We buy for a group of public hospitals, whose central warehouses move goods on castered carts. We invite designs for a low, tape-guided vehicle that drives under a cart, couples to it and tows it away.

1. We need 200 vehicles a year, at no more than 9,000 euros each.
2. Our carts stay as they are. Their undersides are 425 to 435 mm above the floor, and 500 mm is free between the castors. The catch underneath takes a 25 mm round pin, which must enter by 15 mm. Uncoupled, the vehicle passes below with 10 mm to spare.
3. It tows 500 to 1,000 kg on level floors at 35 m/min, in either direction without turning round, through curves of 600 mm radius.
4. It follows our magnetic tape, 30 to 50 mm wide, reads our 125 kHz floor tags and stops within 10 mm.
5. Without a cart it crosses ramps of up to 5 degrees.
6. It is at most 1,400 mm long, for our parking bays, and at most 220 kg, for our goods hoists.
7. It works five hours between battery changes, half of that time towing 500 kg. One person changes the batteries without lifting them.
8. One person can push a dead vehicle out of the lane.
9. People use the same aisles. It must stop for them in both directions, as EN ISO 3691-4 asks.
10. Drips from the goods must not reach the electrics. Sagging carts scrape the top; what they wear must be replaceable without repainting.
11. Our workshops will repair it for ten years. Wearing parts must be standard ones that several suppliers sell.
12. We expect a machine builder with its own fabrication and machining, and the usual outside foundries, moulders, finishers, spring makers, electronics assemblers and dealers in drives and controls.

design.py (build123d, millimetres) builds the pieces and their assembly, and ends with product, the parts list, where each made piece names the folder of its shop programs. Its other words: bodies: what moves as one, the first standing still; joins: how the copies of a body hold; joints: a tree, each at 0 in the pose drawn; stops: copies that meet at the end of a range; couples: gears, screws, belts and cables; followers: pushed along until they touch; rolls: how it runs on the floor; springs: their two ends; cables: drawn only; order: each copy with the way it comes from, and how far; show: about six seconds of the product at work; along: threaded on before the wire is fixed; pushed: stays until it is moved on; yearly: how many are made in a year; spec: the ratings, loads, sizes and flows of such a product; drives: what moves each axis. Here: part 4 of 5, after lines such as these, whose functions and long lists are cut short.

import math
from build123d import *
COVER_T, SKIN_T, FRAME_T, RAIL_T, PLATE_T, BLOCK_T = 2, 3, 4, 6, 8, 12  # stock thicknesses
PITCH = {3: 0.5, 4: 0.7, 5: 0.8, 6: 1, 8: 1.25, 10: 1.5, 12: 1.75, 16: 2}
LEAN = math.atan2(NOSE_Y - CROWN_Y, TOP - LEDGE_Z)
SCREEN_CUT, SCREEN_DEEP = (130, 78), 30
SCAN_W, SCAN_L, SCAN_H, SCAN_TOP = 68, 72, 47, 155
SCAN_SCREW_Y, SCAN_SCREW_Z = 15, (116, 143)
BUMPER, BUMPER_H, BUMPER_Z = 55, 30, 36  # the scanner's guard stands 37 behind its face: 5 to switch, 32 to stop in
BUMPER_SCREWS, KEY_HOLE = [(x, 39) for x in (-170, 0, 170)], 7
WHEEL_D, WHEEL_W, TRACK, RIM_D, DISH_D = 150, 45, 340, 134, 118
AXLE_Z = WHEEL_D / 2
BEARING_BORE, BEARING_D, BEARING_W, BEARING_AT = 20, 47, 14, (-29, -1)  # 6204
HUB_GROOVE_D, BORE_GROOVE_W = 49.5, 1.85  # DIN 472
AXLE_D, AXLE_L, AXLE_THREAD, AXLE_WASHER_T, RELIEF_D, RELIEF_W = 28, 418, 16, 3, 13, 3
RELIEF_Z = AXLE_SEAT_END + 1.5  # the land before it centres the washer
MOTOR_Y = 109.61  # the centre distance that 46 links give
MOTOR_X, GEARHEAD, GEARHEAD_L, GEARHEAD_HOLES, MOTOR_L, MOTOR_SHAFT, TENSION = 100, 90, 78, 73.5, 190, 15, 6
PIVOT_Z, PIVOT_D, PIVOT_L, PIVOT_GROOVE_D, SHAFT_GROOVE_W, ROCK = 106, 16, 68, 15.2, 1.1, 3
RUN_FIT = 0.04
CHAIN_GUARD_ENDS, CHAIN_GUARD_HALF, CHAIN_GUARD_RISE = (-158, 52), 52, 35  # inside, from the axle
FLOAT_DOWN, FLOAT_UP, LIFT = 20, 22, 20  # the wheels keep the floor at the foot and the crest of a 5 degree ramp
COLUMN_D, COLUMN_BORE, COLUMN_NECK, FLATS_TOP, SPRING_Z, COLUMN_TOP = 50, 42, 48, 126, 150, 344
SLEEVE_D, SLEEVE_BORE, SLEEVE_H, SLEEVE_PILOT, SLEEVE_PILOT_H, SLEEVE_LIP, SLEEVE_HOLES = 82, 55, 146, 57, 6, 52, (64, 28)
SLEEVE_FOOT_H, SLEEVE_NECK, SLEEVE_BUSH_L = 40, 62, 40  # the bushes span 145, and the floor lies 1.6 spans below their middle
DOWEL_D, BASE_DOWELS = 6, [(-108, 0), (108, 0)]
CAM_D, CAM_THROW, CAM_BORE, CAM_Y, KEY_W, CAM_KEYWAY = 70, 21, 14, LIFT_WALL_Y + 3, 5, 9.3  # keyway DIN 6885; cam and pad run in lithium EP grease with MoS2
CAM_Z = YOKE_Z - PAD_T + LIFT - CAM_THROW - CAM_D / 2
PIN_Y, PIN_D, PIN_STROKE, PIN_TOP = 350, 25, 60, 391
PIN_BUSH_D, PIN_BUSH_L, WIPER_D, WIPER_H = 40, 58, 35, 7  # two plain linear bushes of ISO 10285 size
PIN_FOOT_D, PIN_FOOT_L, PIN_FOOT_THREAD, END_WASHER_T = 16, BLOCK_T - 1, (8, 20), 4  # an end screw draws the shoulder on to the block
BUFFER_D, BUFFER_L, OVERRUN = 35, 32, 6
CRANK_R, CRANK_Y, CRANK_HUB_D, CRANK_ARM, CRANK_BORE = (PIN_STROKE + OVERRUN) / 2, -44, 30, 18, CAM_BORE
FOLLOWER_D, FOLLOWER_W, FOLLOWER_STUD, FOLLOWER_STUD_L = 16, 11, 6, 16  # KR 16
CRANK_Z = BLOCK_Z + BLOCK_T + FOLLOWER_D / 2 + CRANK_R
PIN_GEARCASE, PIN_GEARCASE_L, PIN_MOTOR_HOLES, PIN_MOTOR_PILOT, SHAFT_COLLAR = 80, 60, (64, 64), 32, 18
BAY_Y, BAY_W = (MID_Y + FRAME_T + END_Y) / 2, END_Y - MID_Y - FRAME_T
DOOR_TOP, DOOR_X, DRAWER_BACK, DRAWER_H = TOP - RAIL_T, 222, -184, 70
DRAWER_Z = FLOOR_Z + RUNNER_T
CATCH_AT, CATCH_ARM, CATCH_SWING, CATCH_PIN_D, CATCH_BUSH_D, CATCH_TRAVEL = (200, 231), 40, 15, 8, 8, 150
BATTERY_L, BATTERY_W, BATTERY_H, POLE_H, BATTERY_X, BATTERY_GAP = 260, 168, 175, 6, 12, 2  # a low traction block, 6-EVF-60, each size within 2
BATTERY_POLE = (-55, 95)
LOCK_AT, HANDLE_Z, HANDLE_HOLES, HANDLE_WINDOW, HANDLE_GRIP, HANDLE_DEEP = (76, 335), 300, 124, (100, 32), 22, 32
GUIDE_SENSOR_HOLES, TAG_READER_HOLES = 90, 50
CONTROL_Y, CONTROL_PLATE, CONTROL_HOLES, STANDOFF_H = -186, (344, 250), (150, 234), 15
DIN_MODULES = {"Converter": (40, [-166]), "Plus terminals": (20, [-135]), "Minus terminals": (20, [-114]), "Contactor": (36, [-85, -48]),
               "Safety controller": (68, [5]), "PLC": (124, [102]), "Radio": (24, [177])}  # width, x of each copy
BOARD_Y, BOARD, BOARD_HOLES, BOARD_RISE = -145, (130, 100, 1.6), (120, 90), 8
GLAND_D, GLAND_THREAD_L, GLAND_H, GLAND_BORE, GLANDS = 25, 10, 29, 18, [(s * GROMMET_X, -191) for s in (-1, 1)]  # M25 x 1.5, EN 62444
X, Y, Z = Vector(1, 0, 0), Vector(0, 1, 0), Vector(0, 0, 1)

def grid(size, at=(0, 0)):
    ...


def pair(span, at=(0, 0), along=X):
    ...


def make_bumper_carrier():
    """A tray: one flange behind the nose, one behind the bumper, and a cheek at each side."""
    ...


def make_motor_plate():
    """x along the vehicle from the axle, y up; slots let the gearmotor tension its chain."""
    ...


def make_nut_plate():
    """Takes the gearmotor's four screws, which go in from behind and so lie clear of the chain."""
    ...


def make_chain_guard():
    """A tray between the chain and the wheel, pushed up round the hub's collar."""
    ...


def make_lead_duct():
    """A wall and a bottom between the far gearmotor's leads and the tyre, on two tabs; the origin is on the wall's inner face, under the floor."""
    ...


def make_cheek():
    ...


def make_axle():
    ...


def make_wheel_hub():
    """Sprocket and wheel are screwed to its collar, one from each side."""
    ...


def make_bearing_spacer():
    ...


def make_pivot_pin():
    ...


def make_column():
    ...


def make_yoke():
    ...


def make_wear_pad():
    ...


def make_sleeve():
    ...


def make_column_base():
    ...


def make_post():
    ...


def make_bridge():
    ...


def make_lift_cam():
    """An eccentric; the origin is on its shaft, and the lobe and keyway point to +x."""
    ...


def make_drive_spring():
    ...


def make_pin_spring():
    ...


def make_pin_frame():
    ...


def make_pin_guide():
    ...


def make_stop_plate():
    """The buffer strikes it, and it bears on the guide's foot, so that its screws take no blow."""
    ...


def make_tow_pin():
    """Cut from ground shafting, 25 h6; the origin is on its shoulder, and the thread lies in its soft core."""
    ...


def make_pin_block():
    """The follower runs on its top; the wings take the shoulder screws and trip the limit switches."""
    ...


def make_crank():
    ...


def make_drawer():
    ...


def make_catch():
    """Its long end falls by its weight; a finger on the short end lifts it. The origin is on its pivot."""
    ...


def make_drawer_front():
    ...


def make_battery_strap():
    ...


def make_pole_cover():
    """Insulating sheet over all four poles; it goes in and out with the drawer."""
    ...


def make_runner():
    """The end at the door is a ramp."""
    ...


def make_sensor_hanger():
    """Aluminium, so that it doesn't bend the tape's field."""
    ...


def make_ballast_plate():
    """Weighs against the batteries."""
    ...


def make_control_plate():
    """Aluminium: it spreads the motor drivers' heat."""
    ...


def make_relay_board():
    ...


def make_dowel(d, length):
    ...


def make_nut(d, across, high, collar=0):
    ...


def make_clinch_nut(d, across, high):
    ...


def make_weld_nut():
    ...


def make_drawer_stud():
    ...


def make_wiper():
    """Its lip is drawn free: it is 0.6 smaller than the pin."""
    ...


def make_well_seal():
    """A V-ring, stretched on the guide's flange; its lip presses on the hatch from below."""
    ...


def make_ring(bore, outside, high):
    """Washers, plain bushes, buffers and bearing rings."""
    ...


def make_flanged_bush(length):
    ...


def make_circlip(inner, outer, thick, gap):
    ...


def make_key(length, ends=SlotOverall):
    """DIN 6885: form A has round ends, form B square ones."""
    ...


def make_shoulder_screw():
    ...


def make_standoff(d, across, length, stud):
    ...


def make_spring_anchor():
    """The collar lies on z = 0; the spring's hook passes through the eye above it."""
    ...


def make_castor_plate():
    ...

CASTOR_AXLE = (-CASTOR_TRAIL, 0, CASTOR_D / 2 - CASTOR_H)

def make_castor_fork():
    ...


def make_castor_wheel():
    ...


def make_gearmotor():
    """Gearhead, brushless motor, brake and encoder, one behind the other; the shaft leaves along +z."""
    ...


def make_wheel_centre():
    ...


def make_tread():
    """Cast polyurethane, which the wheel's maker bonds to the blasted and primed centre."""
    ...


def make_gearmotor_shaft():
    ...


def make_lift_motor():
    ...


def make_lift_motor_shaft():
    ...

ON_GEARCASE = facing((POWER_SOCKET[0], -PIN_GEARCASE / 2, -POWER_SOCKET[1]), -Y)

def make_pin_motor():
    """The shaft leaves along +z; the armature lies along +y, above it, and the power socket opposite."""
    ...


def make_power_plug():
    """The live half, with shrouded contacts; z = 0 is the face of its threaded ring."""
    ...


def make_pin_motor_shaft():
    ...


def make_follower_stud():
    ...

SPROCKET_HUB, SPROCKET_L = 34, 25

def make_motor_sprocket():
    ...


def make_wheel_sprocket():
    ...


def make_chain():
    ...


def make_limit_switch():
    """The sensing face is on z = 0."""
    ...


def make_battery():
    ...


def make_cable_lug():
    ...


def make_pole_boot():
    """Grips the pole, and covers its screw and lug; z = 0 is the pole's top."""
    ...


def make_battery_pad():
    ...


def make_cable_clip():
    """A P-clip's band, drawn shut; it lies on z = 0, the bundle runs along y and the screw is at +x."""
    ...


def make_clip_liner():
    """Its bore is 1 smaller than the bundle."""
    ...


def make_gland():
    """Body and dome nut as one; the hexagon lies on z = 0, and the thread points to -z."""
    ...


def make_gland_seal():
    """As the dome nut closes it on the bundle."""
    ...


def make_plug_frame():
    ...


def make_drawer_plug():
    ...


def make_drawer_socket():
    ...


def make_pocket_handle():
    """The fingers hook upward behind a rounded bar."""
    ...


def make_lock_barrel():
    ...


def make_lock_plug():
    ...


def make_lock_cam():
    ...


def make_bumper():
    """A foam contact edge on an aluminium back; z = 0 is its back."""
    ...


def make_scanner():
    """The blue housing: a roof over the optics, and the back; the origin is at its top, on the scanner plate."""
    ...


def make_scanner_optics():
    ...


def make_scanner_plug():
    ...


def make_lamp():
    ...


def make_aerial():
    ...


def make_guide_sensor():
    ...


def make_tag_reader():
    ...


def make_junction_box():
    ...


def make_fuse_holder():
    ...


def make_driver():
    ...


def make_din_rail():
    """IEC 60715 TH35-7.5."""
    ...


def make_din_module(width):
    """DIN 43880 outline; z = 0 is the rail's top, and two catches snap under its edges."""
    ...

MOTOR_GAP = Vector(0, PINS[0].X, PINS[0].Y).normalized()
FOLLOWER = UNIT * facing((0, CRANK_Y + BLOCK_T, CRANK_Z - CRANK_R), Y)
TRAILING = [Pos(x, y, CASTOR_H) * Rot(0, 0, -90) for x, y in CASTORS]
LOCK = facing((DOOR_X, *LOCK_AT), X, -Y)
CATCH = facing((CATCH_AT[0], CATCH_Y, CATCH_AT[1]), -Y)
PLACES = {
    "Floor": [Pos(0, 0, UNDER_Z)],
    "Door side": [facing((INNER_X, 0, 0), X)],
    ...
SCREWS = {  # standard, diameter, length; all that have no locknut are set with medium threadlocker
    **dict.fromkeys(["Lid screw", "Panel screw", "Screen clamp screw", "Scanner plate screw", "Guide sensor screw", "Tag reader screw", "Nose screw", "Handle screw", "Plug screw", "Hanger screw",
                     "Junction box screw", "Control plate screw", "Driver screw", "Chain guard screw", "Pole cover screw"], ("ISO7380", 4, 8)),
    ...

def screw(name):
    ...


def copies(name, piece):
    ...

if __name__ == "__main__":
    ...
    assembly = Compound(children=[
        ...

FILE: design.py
        *copies("Scanner", make_scanner()),  # Scanner
        *copies("Scanner optics", make_scanner_optics()),  # Scanner optics
        *copies("Scanner plug", make_scanner_plug()),  # Scanner plug
        *copies("Scanner screw", screw("Scanner screw")),  # Scanner screw
        *copies("Running lamp", make_lamp()),  # Running lamp
        *copies("Lamp nut", make_nut(12, 14, 3)),  # Lamp nut
        *copies("Aerial", make_aerial()),  # Aerial
        *copies("Bumper carrier", make_bumper_carrier()),  # Bumper carrier
        *copies("Carrier screw", screw("Carrier screw")),  # Carrier screw
        *copies("Carrier nut", make_nut(8, 13, 6.8)),  # Carrier nut
        *copies("Nose screw", screw("Nose screw")),  # Nose screw
        *copies("Bumper", make_bumper()),  # Bumper
        *copies("Bumper screw", screw("Bumper screw")),  # Bumper screw
        *copies("Castor plate", make_castor_plate()),  # Castor plate
        *copies("Castor fork", make_castor_fork()),  # Castor fork
        *copies("Castor wheel", make_castor_wheel()),  # Castor wheel
        *copies("Castor screw", screw("Castor screw")),  # Castor screw
        *copies("Castor nut", make_weld_nut()),  # Castor nut
        *copies("Floor gland", make_gland()),  # Floor gland
        *copies("Floor gland seal", make_gland_seal()),  # Floor gland seal
        *copies("Gland nut", make_nut(GLAND_D, 32, 6)),  # Gland nut
        *copies("Cable clip", make_cable_clip()),  # Cable clip
        *copies("Clip liner", make_clip_liner()),  # Clip liner
        *copies("Lead duct", make_lead_duct()),  # Lead duct
        *copies("Clip screw", screw("Clip screw")),  # Clip screw
        *copies("Sensor hanger", make_sensor_hanger()),  # Sensor hanger
        *copies("Hanger screw", screw("Hanger screw")),  # Hanger screw
        *copies("Guide sensor", make_guide_sensor()),  # Guide sensor
        *copies("Guide sensor screw", screw("Guide sensor screw")),  # Guide sensor screw
        *copies("Tag reader", make_tag_reader()),  # Tag reader
        *copies("Tag reader screw", screw("Tag reader screw")),  # Tag reader screw
        *copies("Ballast plate", make_ballast_plate()),  # Ballast plate
        *copies("Ballast bolt", screw("Ballast bolt")),  # Ballast bolt
        *copies("Ballast nut", make_nut(10, 16, 8.4, 3)),  # Ballast nut
        *copies("Axle", make_axle()),  # Axle
        *copies("Motor plate", make_motor_plate()),  # Motor plate
        *copies("Cheek", make_cheek()),  # Cheek
        *copies("Gearmotor", make_gearmotor()),  # Gearmotor
        *copies("Gearmotor shaft", make_gearmotor_shaft()),  # Gearmotor shaft
        *copies("Motor gland", make_gland()),  # Motor gland
        *copies("Motor gland seal", make_gland_seal()),  # Motor gland seal
        *copies("Gearmotor key", make_key(20)),  # Gearmotor key
        *copies("Gearmotor washer", make_ring(8.4, 16, 1.6)),  # Gearmotor washer
        *copies("Gearmotor screw", screw("Gearmotor screw")),  # Gearmotor screw
        *copies("Nut plate", make_nut_plate()),  # Nut plate
        *copies("Jack screw", screw("Jack screw")),  # Jack screw
        *copies("Jack nut", make_nut(8, 13, 4)),  # Jack nut
        *copies("Motor sprocket", make_motor_sprocket()),  # Motor sprocket
        *copies("Sprocket set screw", screw("Sprocket set screw")),  # Sprocket set screw
        *copies("Chain", make_chain()),  # Chain
        *copies("Chain guard standoff", make_standoff(4, 7, CHAIN_GUARD_RISE, 6)),  # Chain guard standoff
        *copies("Chain guard", make_chain_guard()),  # Chain guard
        *copies("Chain guard screw", screw("Chain guard screw")),  # Chain guard screw
        *copies("Wheel hub", make_wheel_hub()),  # Wheel hub
        *copies("Tread", make_tread()),  # Tread
        *copies("Wheel centre", make_wheel_centre()),  # Wheel centre
        *copies("Wheel screw", screw("Wheel screw")),  # Wheel screw
        *copies("Wheel sprocket", make_wheel_sprocket()),  # Wheel sprocket
        *copies("Sprocket screw", screw("Sprocket screw")),  # Sprocket screw
        *copies("Bearing inner ring", make_ring(BEARING_BORE, 28.6, BEARING_W)),  # Bearing inner ring

        *copies("Bearing outer ring", make_ring(30.4, BEARING_D, BEARING_W)),  # Bearing outer ring
        *copies("Bearing spacer", make_bearing_spacer()),  # Bearing spacer
        *copies("Hub circlip", make_circlip(42, HUB_GROOVE_D, 1.75, 8)),  # Hub circlip
        *copies("Axle washer", make_ring(17, 30, AXLE_WASHER_T)),  # Axle washer
        *copies("Axle nut", make_nut(AXLE_THREAD, 24, 14.8, 4.8)),  # Axle nut
        *copies("Pivot pin", make_pivot_pin()),  # Pivot pin
        *copies("Pivot circlip", make_circlip(PIVOT_GROOVE_D, 19.6, 1, 2)),  # Pivot circlip
        *copies("Pivot bush", make_flanged_bush(17)),  # Pivot bush
        *copies("Column", make_column()),  # Column
        *copies("Yoke", make_yoke()),  # Yoke
        *copies("Yoke bush", make_flanged_bush(12)),  # Yoke bush
        *copies("Wear pad", make_wear_pad()),  # Wear pad
        *copies("Wear pad screw", screw("Wear pad screw")),  # Wear pad screw
        *copies("Column base", make_column_base()),  # Column base
        *copies("Base screw", screw("Base screw")),  # Base screw
        *copies("Base dowel", make_dowel(DOWEL_D, 12)),  # Base dowel
        *copies("Sleeve", make_sleeve()),  # Sleeve
        *copies("Sleeve screw", screw("Sleeve screw")),  # Sleeve screw
        *copies("Sleeve bush", make_ring(COLUMN_D, SLEEVE_BORE, SLEEVE_BUSH_L)),  # Sleeve bush
        *copies("Post", make_post()),  # Post
        *copies("Post screw", screw("Post screw")),  # Post screw
        *copies("Bridge", make_bridge()),  # Bridge
        *copies("Bridge screw", screw("Bridge screw")),  # Bridge screw
        *copies("Drive spring", make_drive_spring()),  # Drive spring
        *copies("Lift motor", make_lift_motor()),  # Lift motor
        *copies("Lift motor shaft", make_lift_motor_shaft()),  # Lift motor shaft
        *copies("Lift motor washer", make_ring(6.4, 12, 1.6)),  # Lift motor washer
        *copies("Lift motor screw", screw("Lift motor screw")),  # Lift motor screw
        *copies("Lift cam", make_lift_cam()),  # Lift cam
        *copies("Cam key", make_key(BLOCK_T, Rectangle)),  # Cam key
        *copies("Cam circlip", make_circlip(13.4, 17.6, 1, 2)),  # Cam circlip
        *copies("Pin frame", make_pin_frame()),  # Pin frame
        *copies("Pin frame screw", screw("Pin frame screw")),  # Pin frame screw
        *copies("Pin frame nut", make_clinch_nut(6, 11, 4)),  # Pin frame nut
        *copies("Pin guide", make_pin_guide()),  # Pin guide
        *copies("Pin guide nut", make_clinch_nut(5, 8.7, 2)),  # Pin guide nut
        *copies("Pin guide screw", screw("Pin guide screw")),  # Pin guide screw
        *copies("Pin bush", make_ring(PIN_D + 2 * RUN_FIT, PIN_BUSH_D, PIN_BUSH_L)),  # Pin bush
        *copies("Wiper", make_wiper()),  # Wiper
        *copies("Well seal", make_well_seal()),  # Well seal
        *copies("Stop plate", make_stop_plate()),  # Stop plate
        *copies("Stop plate screw", screw("Stop plate screw")),  # Stop plate screw
        *copies("Tow pin", make_tow_pin()),  # Tow pin
        *copies("Pin block", make_pin_block()),  # Pin block
        *copies("Pin end washer", make_ring(8.4, 23, END_WASHER_T)),  # Pin end washer
        *copies("Pin end screw", screw("Pin end screw")),  # Pin end screw
        *copies("Pin buffer", make_ring(PIN_D - 0.3, BUFFER_D, BUFFER_L)),  # Pin buffer
        *copies("Shoulder screw", make_shoulder_screw()),  # Shoulder screw
        *copies("Lower anchor", make_spring_anchor()),  # Lower anchor
        *copies("Upper anchor", make_spring_anchor()),  # Upper anchor
        *copies("Anchor nut", make_nut(5, 8, 4.7)),  # Anchor nut
        *copies("Pin spring", make_pin_spring()),  # Pin spring
        *copies("Pin motor", make_pin_motor()),  # Pin motor
        *copies("Pin motor shaft", make_pin_motor_shaft()),  # Pin motor shaft
        *copies("Pin motor plug", make_power_plug()),  # Pin motor plug
        *copies("Pin motor screw", screw("Pin motor screw")),  # Pin motor screw
        *copies("Crank", make_crank()),  # Crank
        *copies("Crank key", make_key(BLOCK_T, Rectangle)),  # Crank key
        *copies("Crank set screw", screw("Crank set screw")),  # Crank set screw
        *copies("Follower stud", make_follower_stud()),  # Follower stud
        *copies("Follower roller", make_ring(8.1, FOLLOWER_D, FOLLOWER_W)),  # Follower roller
        *copies("Follower nut", make_nut(6, 10, 3)),  # Follower nut
        *copies("Pin switch", make_limit_switch()),  # Pin switch
        *copies("Pin switch nut", make_nut(8, 13, 4)),  # Pin switch nut
        *copies("Lift switch", make_limit_switch()),  # Lift switch
        *copies("Lift switch nut", make_nut(8, 13, 4)),  # Lift switch nut
        *copies("Runner", make_runner()),  # Runner
        *copies("Runner screw", screw("Runner screw")),  # Runner screw
        *copies("Drawer", make_drawer()),  # Drawer
        *copies("Drawer front", make_drawer_front()),  # Drawer front
        *copies("Catch", make_catch()),  # Catch
        *copies("Catch pin", make_dowel(CATCH_PIN_D, 16)),  # Catch pin
        *copies("Catch bush", make_ring(5.3, CATCH_BUSH_D, PLATE_T + 1)),  # Catch bush
        *copies("Catch washer", make_ring(5.3, 10, 1)),  # Catch washer
        *copies("Catch screw", screw("Catch screw")),  # Catch screw
        *copies("Handle", make_pocket_handle()),  # Handle
        *copies("Handle screw", screw("Handle screw")),  # Handle screw
        *copies("Cam lock barrel", make_lock_barrel()),  # Cam lock barrel
        *copies("Cam lock plug", make_lock_plug()),  # Cam lock plug
        *copies("Cam lock cam", make_lock_cam()),  # Cam lock cam
        *copies("Cam lock nut", make_nut(19, 22, 3)),  # Cam lock nut
        *copies("Battery", make_battery()),  # Battery
        *copies("Battery strap", make_battery_strap()),  # Battery strap
        *copies("Battery pad", make_battery_pad()),  # Battery pad
        *copies("Drawer stud", make_drawer_stud()),  # Drawer stud
        *copies("Drawer nut", make_nut(4, 7, 3.2, 1.8)),  # Drawer nut
        *copies("Cable lug", make_cable_lug()),  # Cable lug
        *copies("Pole screw", screw("Pole screw")),  # Pole screw
        *copies("Pole boot", make_pole_boot()),  # Pole boot
        *copies("Pole cover", make_pole_cover()),  # Pole cover
        *copies("Pole cover nut", make_clinch_nut(4, 7.9, 2)),  # Pole cover nut
        *copies("Pole cover screw", screw("Pole cover screw")),  # Pole cover screw
        *copies("Main fuse", make_fuse_holder()),  # Main fuse
        *copies("Drawer socket", make_drawer_socket()),  # Drawer socket
        *copies("Drawer plug", make_drawer_plug()),  # Drawer plug
        *copies("Plug frame", make_plug_frame()),  # Plug frame
        *copies("Plug screw", screw("Plug screw")),  # Plug screw
        *copies("Junction box", make_junction_box()),  # Junction box
        *copies("Junction box screw", screw("Junction box screw")),  # Junction box screw
        *copies("Charging fuse", make_fuse_holder()),  # Charging fuse
        *copies("Fuse holder screw", screw("Fuse holder screw")),  # Fuse holder screw
        *copies("Plate standoff", make_standoff(4, 7, STANDOFF_H, 6)),  # Plate standoff
        *copies("Control plate", make_control_plate()),  # Control plate
        *copies("Control plate screw", screw("Control plate screw")),  # Control plate screw
        *copies("Control plate nut", make_clinch_nut(4, 7.9, 2)),  # Control plate nut
        *copies("DIN rail", make_din_rail()),  # DIN rail
        *copies("DIN rail screw", screw("DIN rail screw")),  # DIN rail screw
        *copies("Plus terminals", make_din_module(DIN_MODULES["Plus terminals"][0])),  # Plus terminals
        *copies("Minus terminals", make_din_module(DIN_MODULES["Minus terminals"][0])),  # Minus terminals
        *copies("Contactor", make_din_module(DIN_MODULES["Contactor"][0])),  # Contactor
        *copies("Converter", make_din_module(DIN_MODULES["Converter"][0])),  # Converter
        *copies("Safety controller", make_din_module(DIN_MODULES["Safety controller"][0])),  # Safety controller
        *copies("PLC", make_din_module(DIN_MODULES["PLC"][0])),  # PLC
        *copies("Radio", make_din_module(DIN_MODULES["Radio"][0])),  # Radio
        *copies("Motor driver", make_driver()),  # Motor driver
        *copies("Driver screw", screw("Driver screw")),  # Driver screw
        *copies("Board standoff", make_standoff(3, 5.5, BOARD_RISE, 6)),  # Board standoff
        *copies("Relay board", make_relay_board()),  # Relay board
        *copies("Board screw", screw("Board screw")),  # Board screw
    ])


# ---------------------------------------------------------------- product
def every(*names):
    return [f"{name}-{n + 1}" for name in names for n in range(len(PLACES[name]))]


def half(k, *names):
    """The copies at the front or left (k = 0), or at the rear or right (k = 1)."""
    return [copy for name in names for copy in every(name)[k * len(PLACES[name]) // 2:(k + 1) * len(PLACES[name]) // 2]]


def turned(k, vector):
    x, y, z = vector
    return [-x, -y, z] if k else [x, y, z]


def made(material, finish, *names):
    return {name: {"folder": name.lower().replace(" ", "_"), "material": material, "finish": finish} for name in names}


def unit(name, material, finish, grams, *threads, **more):
    return {"bought": name, "material": material, "finish": finish, "grams": grams, **({"threads": list(threads)} if threads else {}), **more}


def thread(d, start, way, length, male=False, pitch=None):
    return {"male": male, "d": d, "pitch": pitch or PITCH[d], "from": list(Vector(start)), "to": list(Vector(start) + way * length)}


def put(what, way, travel):
    return {"put": what, "from": list(way), "travel": travel}


def lead_in(what, *moves):
    return {"put": what, "path": [list(move) for move in moves]}


def group(name, *steps):
    return {"group": name, "steps": list(steps)}


def hinge(name, on, at, axis, **more):
    return {"name": name, "type": "hinge", "on": on, "moves": name, "at": list(at), "axis": list(axis), **more}


def slide(name, at, axis, travel, **more):
    return {"name": name, "type": "slide", "on": "frame", "moves": name, "at": list(at), "axis": list(axis), "range": travel, **more}


WHITE, ZINC, BLACK, GREY, S235, S355, DC01 = "#e6e8e4 paint", "zinc steel", "black plastic", "grey plastic", "mild steel S235", "structural steel S355", "steel DC01"
ENDS, SIDES = ("front", "rear"), ("left", "right")
CASTOR = "swivel castor, top plate 77 x 67, 75 x 25 polyurethane, 75 kg"
GEARMOTOR = "brushless gear motor 24 V 200 W 3000 rpm, 20:1 gearhead 90 mm with through holes, Hall sensors, spring brake, two-track safety encoder"
LIFT_MOTOR = "worm gear motor 24 V 80 W 10 rpm, 35 N m, self-locking, with a hexagon socket in its tail for winding by hand"
PIN_GEARMOTOR = "self-locking worm gear motor 24 V 50 W, 20 rpm, 10 N m, with a park switch on its shaft, a hexagon socket in its tail for winding by hand and an M12 T-coded power socket, 12 A"
GLAND, P_CLIP = "nylon cable gland M25 x 1.5 with strain relief, clamping range 9 to 17 mm", "P-clip 12 mm, band 12 wide, rubber-lined steel, M5"
DRIVE_WHEEL = "flanged drive wheel 150 x 45, polyurethane 92 A bonded on cast iron, bore 54, six holes on 66, 400 kg"
CHARGING_SOCKET, DRAWER_PLUG = "panel socket 22 mm, finger-safe, 2 poles 20 A and a pilot contact, with a cap", "floating drawer connector plug with two guide pins, 2 poles, 75 A"
CAM_FOLLOWER, CAM_LOCK = "cam follower KR 16, 28 long, stud M6, needle rollers", "quarter-turn cabinet lock 19 mm with a 35 mm cam"
STOP, KEY_SWITCH = "mushroom emergency stop switch 22 mm, latching, two NC contacts, 24 V 3 A", "key switch 22 mm, three positions: off, run and push, 24 V 3 A"
BUTTON, MAIN_SWITCH = "lit push button switch 22 mm, 24 V 3 A", "battery isolator switch 22 mm, 63 A 48 V DC"
SCREEN, SCANNER = "touch screen 4.3 inch, 24 V 4 W, RS-485", "obstacle scanner 3 m, 24 V 6 W, two zones, two NC outputs for the near one, two inputs that choose its wide or narrow field"
PROXIMITY = "inductive proximity switch M8, flush, 3 mm, 24 V PNP"
BARREL, BARREL_NUT = thread(22, (0, 0, 0), -Z, 16, True, 1.5), thread(22, (0, 0, 0), -Z, 15, pitch=1.5)
FINE_BARREL = thread(22, (0, 0, 0), -Z, 16, True, 1)

PIECES = {
    **made(S235, WHITE, "Floor", "Door side", "Vent side", "End bulkhead", "Motor bulkhead", "Lock bulkhead", "Drawer guide", "Top rail", "Door rail", "Nose", "Ledge", "Cowl", "Panel seat", "Bumper carrier", "Drawer front", "Wheel cover"),
    **made(DC01, WHITE, "Drip guard", "Hatch", "Centre lid", "Lap strip", "Front panel", "Rear panel", "Scanner plate", "Scanner guard", "Drawer"),
    **made(S235, ZINC, "Motor plate", "Nut plate", "Cheek", "Column base", "Yoke", "Bridge", "Pin frame", "Pin block", "Stop plate", "Crank", "Catch", "Ballast plate"),
    **made(S355, ZINC, "Axle", "Column", "Sleeve", "Wheel hub"),
    **made(DC01, ZINC, "Battery strap", "Chain guard", "Lead duct"),
    **made("steel C45", "steel", "Post", "Pivot pin", "Bearing spacer", "Lift cam", "Wear pad"),
    **made("hardened shaft steel", "steel", "Tow pin"),
    **made("aluminium 6061-T6", WHITE, "Pin guide"),
    **made("aluminium 5052-H32", "aluminium", "Sensor hanger", "Control plate"),
    **made("spring steel", "steel", "Drive spring", "Pin spring"),
    **made("phenolic laminate", "#cf7a45 plastic", "Deck"),
    **made("acetal (POM)", "white plastic", "Runner", "Slide strip"),
    **made("PP V0", BLACK, "Pole cover"),
    **made("FR4", "green plastic", "Relay board"),
    **{name: {"bought": f"{standard} M{d}x{length}"} for name, (standard, d, length) in SCREWS.items()},
    **{name: {"bought": size} for name, size in {"Ballast nut": "ISO7040 M10", "Axle nut": "ISO7040 M16", "Deck washer": "ISO7089 M6", "Gearmotor washer": "ISO7089 M8", "Anchor nut": "ISO4032 M5",
                                                 "Pin switch nut": "ISO4035 M8x1", "Lift switch nut": "ISO4035 M8x1", "Bearing inner ring": "BEARING 6204", "Bearing outer ring": "BEARING 6204",
                                                 "Carrier nut": "ISO4032 M8", "Drawer nut": "ISO10511 M4", "Lift motor washer": "ISO7089 M6", "Drawer stud": "STUD M4x12",
                                                 "Axle washer": "ISO7089 M16", "Catch washer": "ISO7089 M5", "Jack nut": "ISO4035 M8", "Follower nut": "ISO4035 M6", "Base dowel": "ISO2338 6x12", "Catch pin": "ISO2338 8x16",
                                                 "Scanner plate nut": "CLINCH M4", "Control plate nut": "CLINCH M4", "Pole cover nut": "CLINCH M4", "Guard nut": "CLINCH M5", "Pin guide nut": "CLINCH M5", "Pin frame nut": "CLINCH M6"}.items()},
    "Grommet": unit("rubber grommet for a 40 mm hole, 40 x 32, 4 mm panel", "rubber", "black rubber", 7, flexible=True),
    "Thick grommet": unit("rubber grommet for a 40 mm hole, 40 x 32, 6 mm panel", "rubber", "black rubber", 8, flexible=True),
    "Cable clip": unit(P_CLIP, ZINC, ZINC, 5.9),
    "Clip liner": unit(P_CLIP, "rubber", "black rubber", 1.3, flexible=True),
    **dict.fromkeys(["Floor gland", "Motor gland"], unit(GLAND, "PA6", BLACK, 16, thread(GLAND_D, (0, 0, 0), -Z, GLAND_THREAD_L, True, 1.5))),
    **dict.fromkeys(["Floor gland seal", "Motor gland seal"], unit(GLAND, "rubber", "black rubber", 3)),
    "Gland nut": unit("gland locknut M25 x 1.5, nylon", "PA6", BLACK, 2.8, thread(GLAND_D, (0, 0, 0), Z, 6, pitch=1.5)),
    "Seam seal": unit("self-adhesive EPDM foam strip 20 x 5, closed cells", "foam", "black rubber", 5),
    "Well seal": unit("V-ring VA-100, NBR", "rubber NBR", "black rubber", 13, flexible=True),
    "Aerial grommet": unit("rubber grommet for a 10 mm hole, 10 x 4, 3 mm panel", "rubber", "black rubber", 0.7, flexible=True),
    "Blind grommet": unit("blind rubber grommet for a 10 mm hole, 3 mm panel", "rubber", "black rubber", 0.8, flexible=True),
    "Sensor grommet": unit("rubber grommet for a 20 mm hole, 20 x 15, 4 mm panel", "rubber", "black rubber", 2, flexible=True),
    "Bumper grommet": unit("rubber grommet for an 8 mm hole, 8 x 5, 3 mm panel", "rubber", "black rubber", 0.5, flexible=True),
    "Screen": unit(SCREEN, "ABS", "#23262b plastic", 260, *[thread(4, (x, y, -SCREEN_DEEP), Z, 8) for x, y in pair(SCREEN_CUT[0] - 16)]),
    "Screen display": unit(SCREEN, "glass", "#9cc4e8 plastic", 25),
    "Screen lamp": unit(SCREEN, "PC", "white plastic", 0.1),
    "Screen clamp": unit("mounting clamp for a touch screen", "PA6-GF30", BLACK, 4),
    "Emergency stop body": unit(STOP, "PA6", BLACK, 14, BARREL),
    "Emergency stop head": unit(STOP, "PA6", "red plastic", 14),
    "Emergency stop contacts": unit(STOP, "PA6", GREY, 32, BARREL_NUT),
    "Key switch": unit(KEY_SWITCH, "PA6", BLACK, 12, BARREL),
    "Key switch lock": unit(KEY_SWITCH, "zinc alloy", "chrome", 9),
    "Key switch contacts": unit(KEY_SWITCH, "PA6", GREY, 23, BARREL_NUT),
    "Start button": unit(BUTTON + ", green", "stainless steel 304", "stainless steel", 33, FINE_BARREL),
    "Start button cap": unit(BUTTON + ", green", "PC", "#2f9e6a plastic", 1),
    "Halt button": unit(BUTTON + ", red", "stainless steel 304", "stainless steel", 33, FINE_BARREL),
    "Halt button cap": unit(BUTTON + ", red", "PC", "#d9532b plastic", 1),
    "Sounder": unit("panel sounder 22 mm, 24 V 0.5 W, 90 dB", "PA6", BLACK, 25, FINE_BARREL),
    "Charging socket": unit(CHARGING_SOCKET, "zinc alloy", "nickel", 35, FINE_BARREL),
    "Charging cap": unit(CHARGING_SOCKET, "rubber", "black rubber", 4),
    "Panel nut": unit("panel nut M22 x 1, 25 across flats", "brass", "nickel", 5, thread(22, (0, 0, 0), Z, 3, pitch=1)),
    "Main switch": unit(MAIN_SWITCH, "PA6", "yellow plastic", 25, BARREL),
    "Main switch knob": unit(MAIN_SWITCH, "PA6", "red plastic", 15),
    "Main switch contacts": unit(MAIN_SWITCH, "PA6", BLACK, 110, BARREL_NUT),
    "Scanner": unit(SCANNER, "ABS", "#2c5aa8 plastic", 260, *[thread(3, (s * SCAN_W / 2, -SCAN_SCREW_Y, z - SCAN_TOP), X * -s, 6) for s in (-1, 1) for z in SCAN_SCREW_Z]),
    "Scanner optics": unit(SCANNER, "PC", BLACK, 120),
    "Scanner plug": unit(SCANNER, "ABS", BLACK, 5),
    "Running lamp": unit("panel indicator lamp 12 mm, LED, 24 V DC, green", "PC", "#35e06a plastic", 8, thread(12, (0, 0, 0), -Z, 16, True, 1)),
    "Lamp nut": unit("panel nut M12 x 1, 14 across flats", "brass", "nickel", 1.4, thread(12, (0, 0, 0), Z, 3, pitch=1)),
    "Aerial": unit("whip aerial with loading coil and magnet base", "ABS", BLACK, 35),
    "Bumper": unit("safety contact edge 450 x 30 x 55, switches at 5 and gives 38, two NC channels, 24 V", "foam rubber on aluminium", "black rubber", 540, *[thread(6, (x, z - BUMPER_Z, 0), Z, 10) for x, z in BUMPER_SCREWS]),
    "Castor plate": unit(CASTOR, ZINC, ZINC, 153),
    "Castor fork": unit(CASTOR, ZINC, ZINC, 194),
    "Castor wheel": unit(CASTOR, "polyurethane", "grey", 87),
    "Castor nut": unit("hexagon weld nut DIN 929 M8", "steel", WHITE, 5.5, thread(8, (0, 0, -0.9), Z, 6.5)),
    "Guide sensor": unit("magnetic tape guide sensor, 16 points, 24 V 1 W", "aluminium", BLACK, 220, *[thread(4, spot, -Z, 7) for spot in pair(GUIDE_SENSOR_HOLES)]),
    "Tag reader": unit("RFID tag reader 125 kHz, 24 V 2 W", "ABS", BLACK, 240, *[thread(4, spot, -Z, 7) for spot in pair(TAG_READER_HOLES)]),
    "Gearmotor": unit(GEARMOTOR, "aluminium", "dark grey paint", 4400, thread(GLAND_D, (0, 0, -MOTOR_L), Z, GLAND_THREAD_L + 2, pitch=1.5)),
    "Gearmotor shaft": unit(GEARMOTOR, "steel", "steel", 78),
    "Gearmotor key": unit("parallel key DIN6885 A 5 x 5 x 20, steel C45", "steel C45", "steel", 3.7),
    "Motor sprocket": unit("sprocket 06B-1, 15 teeth, bore 15, keyway 5", "steel C45", "steel", 168, thread(5, (SPROCKET_HUB / 2, 0, SPROCKET_L / 2), -X, 7.2)),
    "Wheel sprocket": unit("plate sprocket 06B-1, 30 teeth, bore 54, six holes on 66", "steel C45", "steel", 160),
    "Wheel centre": unit(DRIVE_WHEEL, "cast iron", "dark grey paint", 1630),
    "Tread": unit(DRIVE_WHEEL, "polyurethane", "#b5402a plastic", 190),
    "Chain": unit("roller chain 06B-1, simplex, 46 pitches", "steel", "grey steel", 180),
    "Hub circlip": unit("bore circlip DIN 472 47 x 1.75, groove 49.5 x 1.85", "spring steel", "blackened steel", 6, flexible=True),
    "Pivot circlip": unit("shaft circlip DIN 471 16 x 1, groove 15.2 x 1.1", "spring steel", "blackened steel", 0.7, flexible=True),
    "Cam circlip": unit("shaft circlip DIN 471 14 x 1, groove 13.4 x 1.1", "spring steel", "blackened steel", 0.6, flexible=True),
    "Pivot bush": unit("flanged composite bush 16 x 18 x 17, flange 24", "steel", "grey steel", 8),
    "Yoke bush": unit("flanged composite bush 16 x 18 x 12, flange 24", "steel", "grey steel", 6),
    "Sleeve bush": unit("wrapped composite bush 50 x 55 x 40, PTFE lined", "steel", "grey steel", 124),
    "Lift motor": unit(LIFT_MOTOR, "aluminium", "dark grey paint", 2500),
    "Lift motor shaft": unit(LIFT_MOTOR, "steel", "steel", 90),
    **dict.fromkeys(["Cam key", "Crank key"], unit("parallel key DIN6885 B 5 x 5 x 12, steel C45", "steel C45", "steel", 2.4)),
    "Pin bush": unit("plain linear bush 25 x 40 x 58, polymer liner in aluminium, 17 kN at rest", "aluminium", "aluminium", 108),
    "Wiper": unit("rod wiper 25 x 35 x 7, NBR", "rubber NBR", "black rubber", 4),
    "Pin buffer": unit("buffer sleeve 25 x 35 x 32, damping polyurethane 90 A", "polyurethane rubber", "#b5402a plastic", 19),
    "Pin end washer": unit("heavy washer DIN 6340 M8, 23 x 4, hardened and tempered", "steel C45", "blackened steel", 11.3),
    "Shoulder screw": unit("shoulder screw 5 x 12, M4, 12.9", "steel", "blackened steel", 4.4, thread(4, (0, 0, -2), -Z, 6, True)),
    **dict.fromkeys(["Lower anchor", "Upper anchor"], unit("tension spring anchor M5", "steel", "blackened steel", 4, thread(5, (0, 0, 0), -Z, 18, True))),
    "Pin motor": unit(PIN_GEARMOTOR, "aluminium", "dark grey paint", 1300, *[thread(6, spot, -Z, 12) for spot in grid(PIN_MOTOR_HOLES)], thread(12, ON_GEARCASE.position, -Y, 9, True, 1)),
    "Pin motor plug": unit("power cable plug M12, T-coded, straight, 63 V 12 A, for 1.5 mm2", "PA6", BLACK, 28, thread(12, (0, 0, 0), Z, 9, pitch=1)),
    "Pin motor shaft": unit(PIN_GEARMOTOR, "steel", "steel", 76),
    "Follower stud": unit(CAM_FOLLOWER, "steel", "blackened steel", 9, thread(6, (0, 0, -FOLLOWER_STUD_L), Z, 8, True)),
    "Follower roller": unit(CAM_FOLLOWER, "bearing steel 100Cr6", "steel", 11),
    **dict.fromkeys(["Pin switch", "Lift switch"], unit(PROXIMITY, "brass", "nickel", 15, thread(8, (0, 0, 0), Z, 30, True, 1))),
    "Handle": unit("recessed pocket handle 138 x 66 with a grip bar", "PA6-GF30", BLACK, 85, *[thread(4, spot, -Z, 6) for spot in pair(HANDLE_HOLES)]),
    "Catch bush": unit("steel spacer 5.3 x 8 x 9", "steel", ZINC, 2),
    "Cam lock barrel": unit(CAM_LOCK, "zinc die-cast", "chrome", 17.6, thread(19, (0, 0, 0), -Z, 16, True, 1)),
    "Cam lock plug": unit(CAM_LOCK, "zinc die-cast", "chrome", 15),
    "Cam lock cam": unit(CAM_LOCK, ZINC, ZINC, 10),
    "Cam lock nut": unit(CAM_LOCK, ZINC, ZINC, 3.2, thread(19, (0, 0, 0), Z, 3, pitch=1)),
    "Battery": unit("sealed lead-acid traction battery 6-EVF-60, 12 V 75 Ah in 20 hours, 260 x 168 x 175, 181 over its M6 poles", "ABS", "dark grey plastic", 21000, *[thread(6, (BATTERY_POLE[0], s * BATTERY_POLE[1], BATTERY_H + POLE_H), -Z, 12) for s in (-1, 1)]),
    "Cable lug": unit("crimp cable lug M6, 10 mm2", "copper", "tin", 7),
    "Pole boot": unit("insulating boot for a 16 mm battery pole", "rubber", "black rubber", 2.5, flexible=True),
    "Battery pad": unit("self-adhesive EPDM foam pad 30 x 40 x 20", "foam", "black rubber", 3.2),
    "Drawer plug": unit(DRAWER_PLUG, "PBT-GF30", GREY, 70),
    "Plug frame": unit(DRAWER_PLUG, "PBT-GF30", GREY, 25),
    "Drawer socket": unit("drawer connector socket, 2 poles, finger-safe, 75 A", "PBT-GF30", GREY, 70),
    "Junction box": unit("junction box, 16 keyed M8 ports, 24 V 4 A", "PA6-GF30", BLACK, 260),
    "Main fuse": unit("covered fuse holder with bolt-down fuse 40 A 32 V", "PA6", BLACK, 55),
    "Charging fuse": unit("covered fuse holder with bolt-down fuse 20 A 32 V", "PA6", BLACK, 55),
    "Chain guard standoff": unit("steel standoff M4 x 35 with a stud", "steel", ZINC, 11, thread(4, (0, 0, 0), -Z, 6, True), thread(4, (0, 0, CHAIN_GUARD_RISE), -Z, 8)),
    "Plate standoff": unit("brass standoff M4 x 15 with a stud", "brass", "nickel", 5, thread(4, (0, 0, 0), -Z, 6, True), thread(4, (0, 0, STANDOFF_H), -Z, 8)),
    "Board standoff": unit("brass standoff M3 x 8 with a stud", "brass", "nickel", 2, thread(3, (0, 0, 0), -Z, 6, True), thread(3, (0, 0, BOARD_RISE), -Z, 6)),
    "DIN rail": unit("DIN rail 35 x 7.5, 380 long", ZINC, ZINC, 132),
    "Plus terminals": unit("single-pole distribution terminal block 80 A, red", "PA6", "red plastic", 75),
    "Minus terminals": unit("single-pole distribution terminal block 80 A, blue", "PA6", "blue plastic", 75),
    "Contactor": unit("DC contactor 80 A with a mirror contact, coil 24 V 4 W", "PA6", GREY, 300),
    "Converter": unit("DC-DC converter 18-36 V to 24 V, 100 W, with an 8 A input fuse and undervoltage cut-off", "PC", "dark grey plastic", 270),
    "Safety controller": unit("safety controller 24 V 8 W, speed and direction monitor for two encoders, eight two-channel inputs, feedback loop, four safe outputs, three NO contacts 6 A", "PA6", "yellow plastic", 480),
    "PLC": unit("PLC 24 V 10 W, 24 inputs, 16 outputs, RS-485 and Ethernet", "PC", "light grey plastic", 520),
    "Radio": unit("Wi-Fi and 433 MHz radio module, 24 V 3 W", "PC", "dark grey plastic", 150),
    "Motor driver": unit("brushless motor driver 24 V, 15 A, 30 A peak, with an inrush limiter", "aluminium", "black paint", 420),
}
PIECES["Axle"]["threads"] = [thread(AXLE_THREAD, (0, 0, s * AXLE_L / 2), Z * -s, AXLE_L / 2 - RELIEF_Z - RELIEF_W, True) for s in (-1, 1)]
for name in ("Pin guide screw", "Panel screw", "Lid screw", "Scanner plate screw", "Nose screw", "Handle screw"):
    PIECES[name]["finish"] = ZINC

BODIES = {
    "frame": ["Floor-1"],
    "column": every("Column", "Yoke", "Yoke bush", "Wear pad", "Wear pad screw", "Pivot bush"),
    "drive frame": every("Axle", "Motor plate", "Cheek", "Gearmotor", "Motor gland", "Motor gland seal", "Gearmotor washer", "Gearmotor screw", "Nut plate", "Jack screw", "Jack nut", "Chain", "Chain guard", "Chain guard standoff", "Chain guard screw",
                         "Bearing inner ring", "Bearing spacer", "Axle washer", "Axle nut", "Pivot pin", "Pivot circlip"),
    "lift cam": every("Lift motor shaft", "Lift cam", "Cam key", "Cam circlip"),
    "drawer": every("Drawer", "Drawer front", "Handle", "Handle screw", "Cam lock barrel", "Cam lock nut", "Drawer stud", "Drawer nut",
                    "Battery", "Battery strap", "Battery pad", "Cable lug", "Pole screw", "Pole boot", "Pole cover", "Pole cover nut", "Pole cover screw", "Main fuse", "Drawer socket"),
    "lock": every("Cam lock plug", "Cam lock cam"),
    "catch": every("Catch", "Catch pin"),
    **{f"{side} wheel": half(k, "Wheel hub", "Wheel centre", "Tread", "Wheel screw", "Wheel sprocket", "Sprocket screw", "Bearing outer ring", "Hub circlip") for k, side in enumerate(SIDES)},
    **{f"{side} motor": half(k, "Gearmotor shaft", "Gearmotor key", "Motor sprocket", "Sprocket set screw") for k, side in enumerate(SIDES)},
    **{f"{end} crank": half(k, "Pin motor shaft", "Crank", "Crank key", "Crank set screw", "Follower stud", "Follower nut") for k, end in enumerate(ENDS)},
    **{f"{end} roller": half(k, "Follower roller") for k, end in enumerate(ENDS)},
    **{f"{end} pin": half(k, "Tow pin", "Pin block", "Pin end washer", "Pin end screw", "Pin buffer", "Shoulder screw", "Lower anchor") for k, end in enumerate(ENDS)},
    **{f"castor {part} {n}": [f"Castor {part}-{n}"] for n in (1, 2, 3, 4) for part in ("fork", "wheel")},
}

JOINTS = [
    slide("column", (0, 0, PIVOT_Z), Z, [-FLOAT_DOWN, FLOAT_UP]),
    hinge("drive frame", "column", (0, 0, PIVOT_Z), Y, range=[-ROCK, ROCK], holds_by="load", after={"lift cam": 180}),  # an uneven floor rocks it at any height
    hinge("lift cam", "frame", (0, CAM_Y, CAM_Z), Y),
    *[hinge(f"{side} wheel", "drive frame", turned(k, (TRACK / 2, 0, AXLE_Z)), X) for k, side in enumerate(SIDES)],
    *[hinge(f"{side} motor", "drive frame", turned(k, (MOTOR_X, -MOTOR_Y, AXLE_Z)), X) for k, side in enumerate(SIDES)],
    *[hinge(f"{end} crank", "frame", turned(k, (0, CRANK_Y - PIN_Y, CRANK_Z)), turned(k, Y)) for k, end in enumerate(ENDS)],
    *[hinge(f"{end} roller", f"{end} crank", turned(k, FOLLOWER.position), turned(k, Y)) for k, end in enumerate(ENDS)],
    *[slide(f"{end} pin", turned(k, (0, -PIN_Y, PIN_TOP)), Z, [-1, PIN_STROKE]) for k, end in enumerate(ENDS)],
    *[hinge(f"castor fork {n}", "frame", place.position, Z) for n, place in enumerate(TRAILING, 1)],
    *[hinge(f"castor wheel {n}", f"castor fork {n}", (place * Pos(CASTOR_AXLE)).position, X) for n, place in enumerate(TRAILING, 1)],
    slide("drawer", (DOOR_X, BAY_Y, DRAWER_Z), X, [0, DOOR_X - DRAWER_BACK + 20], comes_out=True, after={"lock": 90, "catch": CATCH_SWING}),  # with the catch down it stops after 150
    hinge("catch", "frame", CATCH.position, Y, range=[0, CATCH_SWING], holds_by="hand"),
    hinge("lock", "drawer", LOCK.position, X, range=[0, 90], holds_by=["Cam lock barrel-1", "Cam lock plug-1"]),
]

WELDS = [  # MIG
    *[[side, other] for side in every("Door side", "Vent side") for other in every("Floor", "End bulkhead", "Motor bulkhead", "Lock bulkhead", "Nose", "Cowl")],
    *[["Floor-1", wall] for wall in every("End bulkhead", "Motor bulkhead", "Lock bulkhead")],
    ["Door side-1", "Door rail-1"], ["Vent side-1", "Top rail-1"],  # from below, so that the lids lie flat
    *[["Vent side-1", guard] for guard in every("Drip guard")],
    ["Drawer guide-1", "Lock bulkhead-1"], ["Drawer guide-2", "End bulkhead-2"], ["Column-1", "Yoke-1"],
    *[[first, other] for k in (0, 1) for a, b in (("Nose", "Ledge"), ("Cowl", "Nose"), ("Cowl", "Panel seat"), ("End bulkhead", "Castor nut")) for first in half(k, a) for other in half(k, b)],
    *[[plate, other] for plate in every("Motor plate") for other in every("Axle", "Cheek")],
    ["Drawer-1", "Drawer front-1"],
]
JOINS = [
    *[[*two, "weld"] for two in WELDS],
    *[[strip, "Centre lid-1", "weld"] for strip in every("Lap strip")],  # spot welds, dressed before the coat
    *[[*two, "glue"] for two in zip(every("Seam seal"), every("Lap strip"))],
    *[[bush, seat, "press"] for name, seat in (("Pivot bush", "Column-1"), ("Yoke bush", "Yoke-1"), ("Sleeve bush", "Sleeve-1")) for bush in every(name)],
    *[[part, half(k, seat)[0], how] for k in (0, 1) for name, seat, how in (("Bearing outer ring", "Wheel hub", "press"), ("Wiper", "Pin guide", "press"),
                                                                         ("Hub circlip", "Wheel hub", "snap"), ("Well seal", "Pin guide", "press"), ("Pin buffer", "Tow pin", "press")) for part in half(k, name)],
    *[[clip, "Pivot pin-1", "snap"] for clip in every("Pivot circlip")], ["Cam circlip-1", "Lift motor shaft-1", "snap"],
    *[[nut, half(k, sheet)[0], "press"] for k in (0, 1) for name, sheet in (("Scanner plate nut", "Nose"), ("Guard nut", "Nose"), ("Pin frame nut", "End bulkhead"), ("Pin guide nut", "Pin frame"))
      for nut in half(k, name)],
    *[[part, sheet, "press"] for name, sheet in (("Control plate nut", "Control plate-1"), ("Drawer stud", "Drawer-1"), ("Pole cover nut", "Battery strap-1"), ("Base dowel", "Column base-1"), ("Catch pin", "Catch-1"), ("Charging cap", "Charging socket-1")) for part in every(name)],
    *[[boot, f"Battery-{n}", "press"] for boot, n in zip(every("Pole boot"), (1, 1, 2, 2))], *[[*two, "glue"] for two in zip(every("Battery pad"), every("Battery"))],
    *[[module, "DIN rail-1", "snap"] for module in every(*DIN_MODULES)],
    ["Aerial-1", "Ledge-2", "magnet"], ["Aerial-2", "Ledge-1", "magnet"],
]

OUT_OF_PANEL = Vector(0, -math.cos(LEAN), math.sin(LEAN))


def body_steps(k):
    out = turned(k, OUT_OF_PANEL)
    return [group(f"{ENDS[k]} nose", {"put": half(k, "Nose")}, put(half(k, "Scanner plate nut", "Guard nut"), turned(k, Y), 10)), put([f"@{ENDS[k]} nose"], turned(k, -Y), 40), put(half(k, "Ledge"), Z, 30),
            group(f"{ENDS[k]} cowl", {"put": half(k, "Cowl")}, put(half(k, "Panel seat"), turned(k, -OUT_OF_PANEL), 100)), put([f"@{ENDS[k]} cowl"], out, 100)]


def underside_steps(k):
    ahead, astern, end = turned(k, -Y), turned(k, Y), ENDS[k]
    reader = [put(every("Tag reader"), -Z, 30), put(every("Tag reader screw"), Z, 20)] if k else []
    return [put(half(k, "Sensor grommet"), ahead, 20), put(half(k, "Bumper grommet"), ahead, 20),
            group(f"{end} sensors", {"put": half(k, "Sensor hanger")}, put(half(k, "Guide sensor"), -Z, 30), put(half(k, "Guide sensor screw"), Z, 20), *reader),
            put([f"@{end} sensors"], -Z, 130), lead_in(half(k, "Hanger screw"), turned(k, Y * 130), Z * -140),
            group(f"{end} bumper", {"put": half(k, "Bumper carrier")}, put(half(k, "Bumper"), ahead, 30), put(half(k, "Bumper screw"), astern, 20)),
            put([f"@{end} bumper"], -Z, 60), put(half(k, "Carrier screw", "Nose screw"), ahead, 20), put(half(k, "Carrier nut"), astern, 15)]


def wheel_steps(k):
    out, inward, side = turned(k, X), turned(k, -X), SIDES[k]
    near, far = zip(half(k, "Bearing inner ring"), half(k, "Bearing outer ring"))
    return [put(half(k, "Jack nut"), turned(k, -Y), 10), put(half(k, "Jack screw"), turned(k, -Y), 45),
            put(half(k, "Gearmotor", "Gearmotor shaft"), inward, 60), put(half(k, "Gearmotor key"), turned(k, MOTOR_GAP), 10), put(half(k, "Motor gland", "Motor gland seal"), inward, 15),
            put(half(k, "Nut plate"), out, 40), put(half(k, "Gearmotor washer"), inward, 190), put(half(k, "Gearmotor screw"), inward, 270),
            put(half(k, "Motor sprocket"), out, 40), put(half(k, "Sprocket set screw"), turned(k, MOTOR_GAP), 15),
            group(f"{side} hub", {"put": half(k, "Wheel hub")}, put(list(far), inward, 60), put(half(k, "Bearing spacer"), inward, 50), put(list(near), inward, 30),
                  put(half(k, "Hub circlip"), inward, 15), put(half(k, "Wheel sprocket"), inward, 15), put(half(k, "Sprocket screw"), inward, 20)),
            put([f"@{side} hub"], out, 90), put(half(k, "Axle washer"), out, 30), put(half(k, "Axle nut"), out, 30),
            {"put": half(k, "Chain"), "in_place": "wound"},  # closed with a connecting link; the jack screw then sets its slack, and the gearmotor's screws are tightened
            put(half(k, "Chain guard standoff"), out, 15), put(half(k, "Chain guard"), -Z, 110), put(half(k, "Chain guard screw"), out, 15)]


def pin_steps(k):
    ahead, astern, end = turned(k, -Y), turned(k, Y), ENDS[k]
    return [group(f"{end} pin unit", {"put": half(k, "Pin frame")}, put(half(k, "Pin guide nut"), -Z, 10), put(half(k, "Pin motor", "Pin motor shaft"), ahead, 30), put(half(k, "Pin motor screw"), astern, 15),
                  group(f"{end} guide", {"put": half(k, "Pin guide")}, put(half(k, "Wiper"), -Z, 130)), put([f"@{end} guide"], Z, 130), put(half(k, "Pin guide screw"), Z, 15),
                  *[put([bush], -Z, 130) for bush in half(k, "Pin bush")], put(half(k, "Stop plate"), -Z, 15), put(half(k, "Stop plate screw"), -Z, 15),
                  group(f"{end} crank", {"put": half(k, "Crank")}, put(half(k, "Follower stud", "Follower roller"), astern, 20), put(half(k, "Follower nut"), ahead, 10)),
                  put(half(k, "Crank key"), Z, 10), put([f"@{end} crank"], astern, 25), put(half(k, "Crank set screw"), Z, 15),
                  put(half(k, "Upper anchor"), -Z, 25), put(half(k, "Anchor nut"), Z, 15),
                  put(half(k, "Pin spring"), -Z, 30),  # hooked on at the top, and drawn down to the block once that is in
                  group(f"{end} pin", {"put": half(k, "Pin block")}, put(half(k, "Tow pin"), Z, 30), put(half(k, "Pin end washer"), -Z, 10), put(half(k, "Pin end screw"), -Z, 25),
                        put(half(k, "Pin buffer"), Z, 230), put(half(k, "Lower anchor"), Z, 25)),
                  put([f"@{end} pin"], -Z, 250), put(half(k, "Shoulder screw"), ahead, 20), put(half(k, "Pin switch"), ahead, 15), put(half(k, "Pin switch nut"), ahead, 40)),
            put([f"@{end} pin unit"], Z, 260), put(half(k, "Pin frame screw"), Z, 15), put(half(k, "Well seal"), Z, 20), lead_in(half(k, "Pin motor plug"), turned(k, X * 40), Z * 200)]


def panel_steps(k):
    out, behind, ahead, end = turned(k, OUT_OF_PANEL), turned(k, -OUT_OF_PANEL), turned(k, -Y), ENDS[k]
    own = [put(every("Main switch", "Main switch knob"), out, 30), put(every("Main switch contacts"), behind, 30), put(every("Sounder", "Charging socket", "Charging cap"), out, 40), put(every("Panel nut")[2:], behind, 40)] if k else [
        put(every("Screen", "Screen display", "Screen lamp"), out, 40), put(every("Screen clamp"), behind, 40), put(every("Screen clamp screw"), behind, 15),
        put(every("Key switch", "Key switch lock"), out, 30), put(every("Key switch contacts"), behind, 30), put(every("Panel nut")[:2], behind, 40)]
    return [group(f"{end} panel", {"put": [f"{end.title()} panel-1"]}, put(half(k, "Start button", "Start button cap"), out, 40), put(half(k, "Halt button", "Halt button cap"), out, 40), *own,
                  put(half(k, "Emergency stop body", "Emergency stop head"), out, 30), put(half(k, "Emergency stop contacts"), behind, 30)),
            put([f"@{end} panel"], out, 70), put(half(k, "Panel screw"), out, 15),
            group(f"{end} lamp", {"put": half(k, "Scanner plate")}, put(half(k, "Running lamp"), ahead, 30), put(half(k, "Lamp nut"), turned(k, Y), 25)),
            put([f"@{end} lamp"], ahead, 30), put(half(k, "Scanner plate screw"), ahead, 15),
            group(f"{end} scanner", {"put": half(k, "Scanner guard")}, put(half(k, "Scanner", "Scanner optics", "Scanner plug"), Z, 60),
                  put(half(k, "Scanner screw")[:2], turned(k, -X), 15), put(half(k, "Scanner screw")[2:], turned(k, X), 15)),
            put([f"@{end} scanner"], ahead, 30), put(half(k, "Guard screw"), ahead, 15)]


ORDER = [
    # the welded body
    {"put": ["Floor-1"]}, put(every("Motor bulkhead", "Lock bulkhead"), Z, 30),
    *[step for k, end in enumerate(ENDS) for step in (group(f"{end} wall", {"put": half(k, "End bulkhead")}, put(half(k, "Pin frame nut"), -Z, 10), put(half(k, "Castor nut"), Z, 10)), put([f"@{end} wall"], turned(k, -Y), 30))],
    put(every("Drawer guide"), Z, 170), put(every("Top rail", "Door rail"), Z, 30),
    put(["Door side-1"], X, 30), group("vent wall", {"put": ["Vent side-1"]}, put(every("Drip guard"), X, 20)), put(["@vent wall"], -X, 30), *body_steps(0), *body_steps(1),
    put(every("Grommet")[:2] + every("Thick grommet"), -Y, 20), put(every("Grommet")[2:], Y, 20),
    *[put([copy], (place * Pos(Z)).position - place.position, 20) for name in ("Aerial grommet", "Blind grommet") for copy, place in zip(every(name), PLACES[name])],
    # under the floor
    *underside_steps(0), *underside_steps(1),
    *[put([f"Castor {part}-{n}" for part in ("plate", "fork", "wheel")], -Z, 80) for n in (1, 2, 3, 4)], put(every("Castor screw"), -Z, 100),

    *[lead_in(half(k, "Floor gland", "Floor gland seal"), Z * 20, turned(k, X * 40), Z * 230) for k in (0, 1)], put(every("Gland nut"), -Z, 15),
    put(every("Lead duct"), -Z, 130), put(every("Clip screw")[2:], -Z, 130),
    *[lead_in([plate], Y * 70, Z * -160) for plate in every("Ballast plate")], put(every("Ballast bolt"), Z, 70), put(every("Ballast nut"), -Z, 25),
    # the drive, built on the bench
    group("drive",
          {"put": ["Column base-1"]}, put(every("Base dowel"), Z, 15), put(["Sleeve-1"], Z, 20), put(every("Sleeve screw"), -Z, 25), put(["Sleeve bush-1"], Z, 160), put(["Sleeve bush-2"], Z, 50), put(every("Post"), Z, 20), put(every("Post screw"), -Z, 25),
          group("column", {"put": ["Column-1"]}, put(["Yoke-1"], Z, 30), put(every("Yoke bush"), -Z, 20), put(["Wear pad-1"], -Z, 15), put(every("Wear pad screw"), Z, 25)), put(["@column"], Z, 290),
          put(["Pivot bush-1"], Y, 25), put(["Pivot bush-2"], -Y, 25), put(["Drive spring-1"], Z, 230), put(["Bridge-1"], Z, 30), put(every("Bridge screw"), Z, 65),
          group("drive frame", {"put": ["Axle-1"]}, put(["Motor plate-1"], X, 120), put(every("Cheek"), -X, 20), put(["Motor plate-2"], -X, 120)),
          put(["@drive frame"], -Z, 80), put(["Pivot pin-1"], Y, 70), put(["Pivot circlip-1"], Y, 10), put(["Pivot circlip-2"], -Y, 10), *wheel_steps(0), *wheel_steps(1),
          *[step for k in (0, 1) for step in (put(half(k, "Wheel centre", "Tread"), turned(k, X), 70), put(half(k, "Wheel screw"), turned(k, X), 25))]),
    put(["@drive"], -Z, 370), put(every("Base screw"), Z, 20),
    put(every("Cable clip", "Clip liner"), -Z, 130), put(every("Clip screw")[:2], -Z, 130),  # once the far gearmotor's leads are drawn through duct and gland
    put(every("Wheel cover"), -Z, 130), *[put(half(k, "Wheel cover screw"), turned(k, X), 15) for k in (0, 1)],
    *[put(half(k, name), turned(k, X), 15) for name in ("Slide strip", "Slide strip screw") for k in (0, 1)],
    # electrics and tow pins
    *[lead_in(half(k, name), Z * 15, turned(k, X * -60), Z * 155, turned(k, Y * -200)) for k in (0, 1) for name in ("Junction box", "Junction box screw")],
    *[lead_in(every(name), Z * 15, X * -60, Z * 155, Y * 150) for name in ("Charging fuse", "Fuse holder screw")],
    put(every("Plate standoff"), Z, 15),
    group("controls", {"put": ["Control plate-1"]}, put(every("Control plate nut"), -Z, 10), put(every("DIN rail", "Motor driver", "Board standoff"), Z, 15), put(every("DIN rail screw", "Driver screw"), Z, 15),
          put(["Relay board-1"], Z, 15), put(every("Board screw"), Z, 15)),
    put(["@controls"], Z, 15), put(every("Control plate screw"), Z, 15), put(every(*DIN_MODULES), Z, 30),
    group("lift", {"put": every("Lift motor", "Lift motor shaft")}, put(["Cam key-1"], -Z, 10), put(["Lift cam-1"], Y, 25), put(["Cam circlip-1"], Y, 10)),
    lead_in(["@lift"], Y * -40, Z * 160), *[lead_in(every(name), Y * -90, Z * 160) for name in ("Lift motor washer", "Lift motor screw")],
    put(every("Lift switch"), -Y, 15), put(every("Lift switch nut"), -Y, 40),
    *pin_steps(0), *pin_steps(1), *panel_steps(0), *panel_steps(1), put(every("Aerial"), -Y, 30),
    # battery drawer, lids and deck; the lids' outer edges, like the panels, are bedded on a bead of sealing compound that stays soft
    put(every("Runner"), Z, 15), put(every("Drawer plug", "Plug frame"), Z, 15), put(every("Runner screw", "Plug screw"), Z, 15),
    group("drawer", {"put": ["Drawer-1"]}, put(every("Drawer stud"), -Z, 15), put(["Drawer front-1"], X, 20), put(every("Cam lock barrel", "Cam lock plug"), X, 30), put(["Cam lock nut-1"], -X, 20),
          put(every("Drawer socket", "Main fuse"), Z, 80), put(every("Battery"), Z, 230),
          put(every("Battery pad"), Z, 20), group("strap", {"put": ["Battery strap-1"]}, put(every("Pole cover nut"), -Z, 10)), put(["@strap"], Z, 230), put(every("Drawer nut"), Z, 15),
          put(every("Cable lug"), Z, 15), put(every("Pole screw"), Z, 15), put(every("Pole boot"), Z, 15),
          put(["Handle-1"], Z, 110), put(every("Handle screw"), X, 15), put(["Pole cover-1"], Z, 30), put(every("Pole cover screw"), Z, 15)),
    put(["@drawer"], X, DOOR_X - DRAWER_BACK + 20),
    lead_in(["Cam lock cam-1"], Y * 14, X * -19, Z * 70),  # the cam is screwed on at the bench, and turned into its keeper with the key
    group("catch", {"put": ["Catch-1"]}, put(["Catch pin-1"], Y, 20)), *[lead_in([copy], Y * -20, X * -35, Z * 200) for copy in ["@catch", *every("Catch bush", "Catch washer", "Catch screw")]],
    group("lid", {"put": ["Centre lid-1"]}, put(every("Lap strip"), -Z, 15), *[put(half(k, "Seam seal"), turned(k, -Y), 25) for k in (0, 1)]), put(["@lid"], Z, 20),
    put(every("Hatch"), Z, 20), put(every("Lid screw"), Z, 15), put(["Deck-1"], Z, 20), put(every("Deck washer"), Z, 15), put(every("Deck screw"), Z, 30),
]

product = {
    "name": "Two-way tunnel AGV with rising tow pins",
    "yearly": 200,
    "pieces": PIECES,
    "bodies": BODIES,
    "joins": JOINS,
    "joints": JOINTS,
    "stops": [
        {"joint": "column", "at": -FLOAT_DOWN, "between": ["Yoke bush-1", "Post-1"]}, {"joint": "column", "at": FLOAT_UP, "between": ["Column-1", "Bridge-1"]},
        *[{"joint": "drive frame", "at": s * ROCK, "between": ["Axle-1", "Column-1"]} for s in (-1, 1)],
        *[{"joint": f"{end} pin", "at": -1, "between": [half(k, "Shoulder screw")[0], *half(k, "Pin frame")]} for k, end in enumerate(ENDS)],
        *[{"joint": f"{end} pin", "at": PIN_STROKE, "between": half(k, "Pin buffer", "Stop plate")} for k, end in enumerate(ENDS)],
        {"joint": "drawer", "at": 0, "between": ["Drawer-1", "Drawer guide-1"]},
        *[{"joint": "catch", "at": at, "between": ["Catch pin-1", "Lock bulkhead-1"]} for at in (0, CATCH_SWING)],
    ],
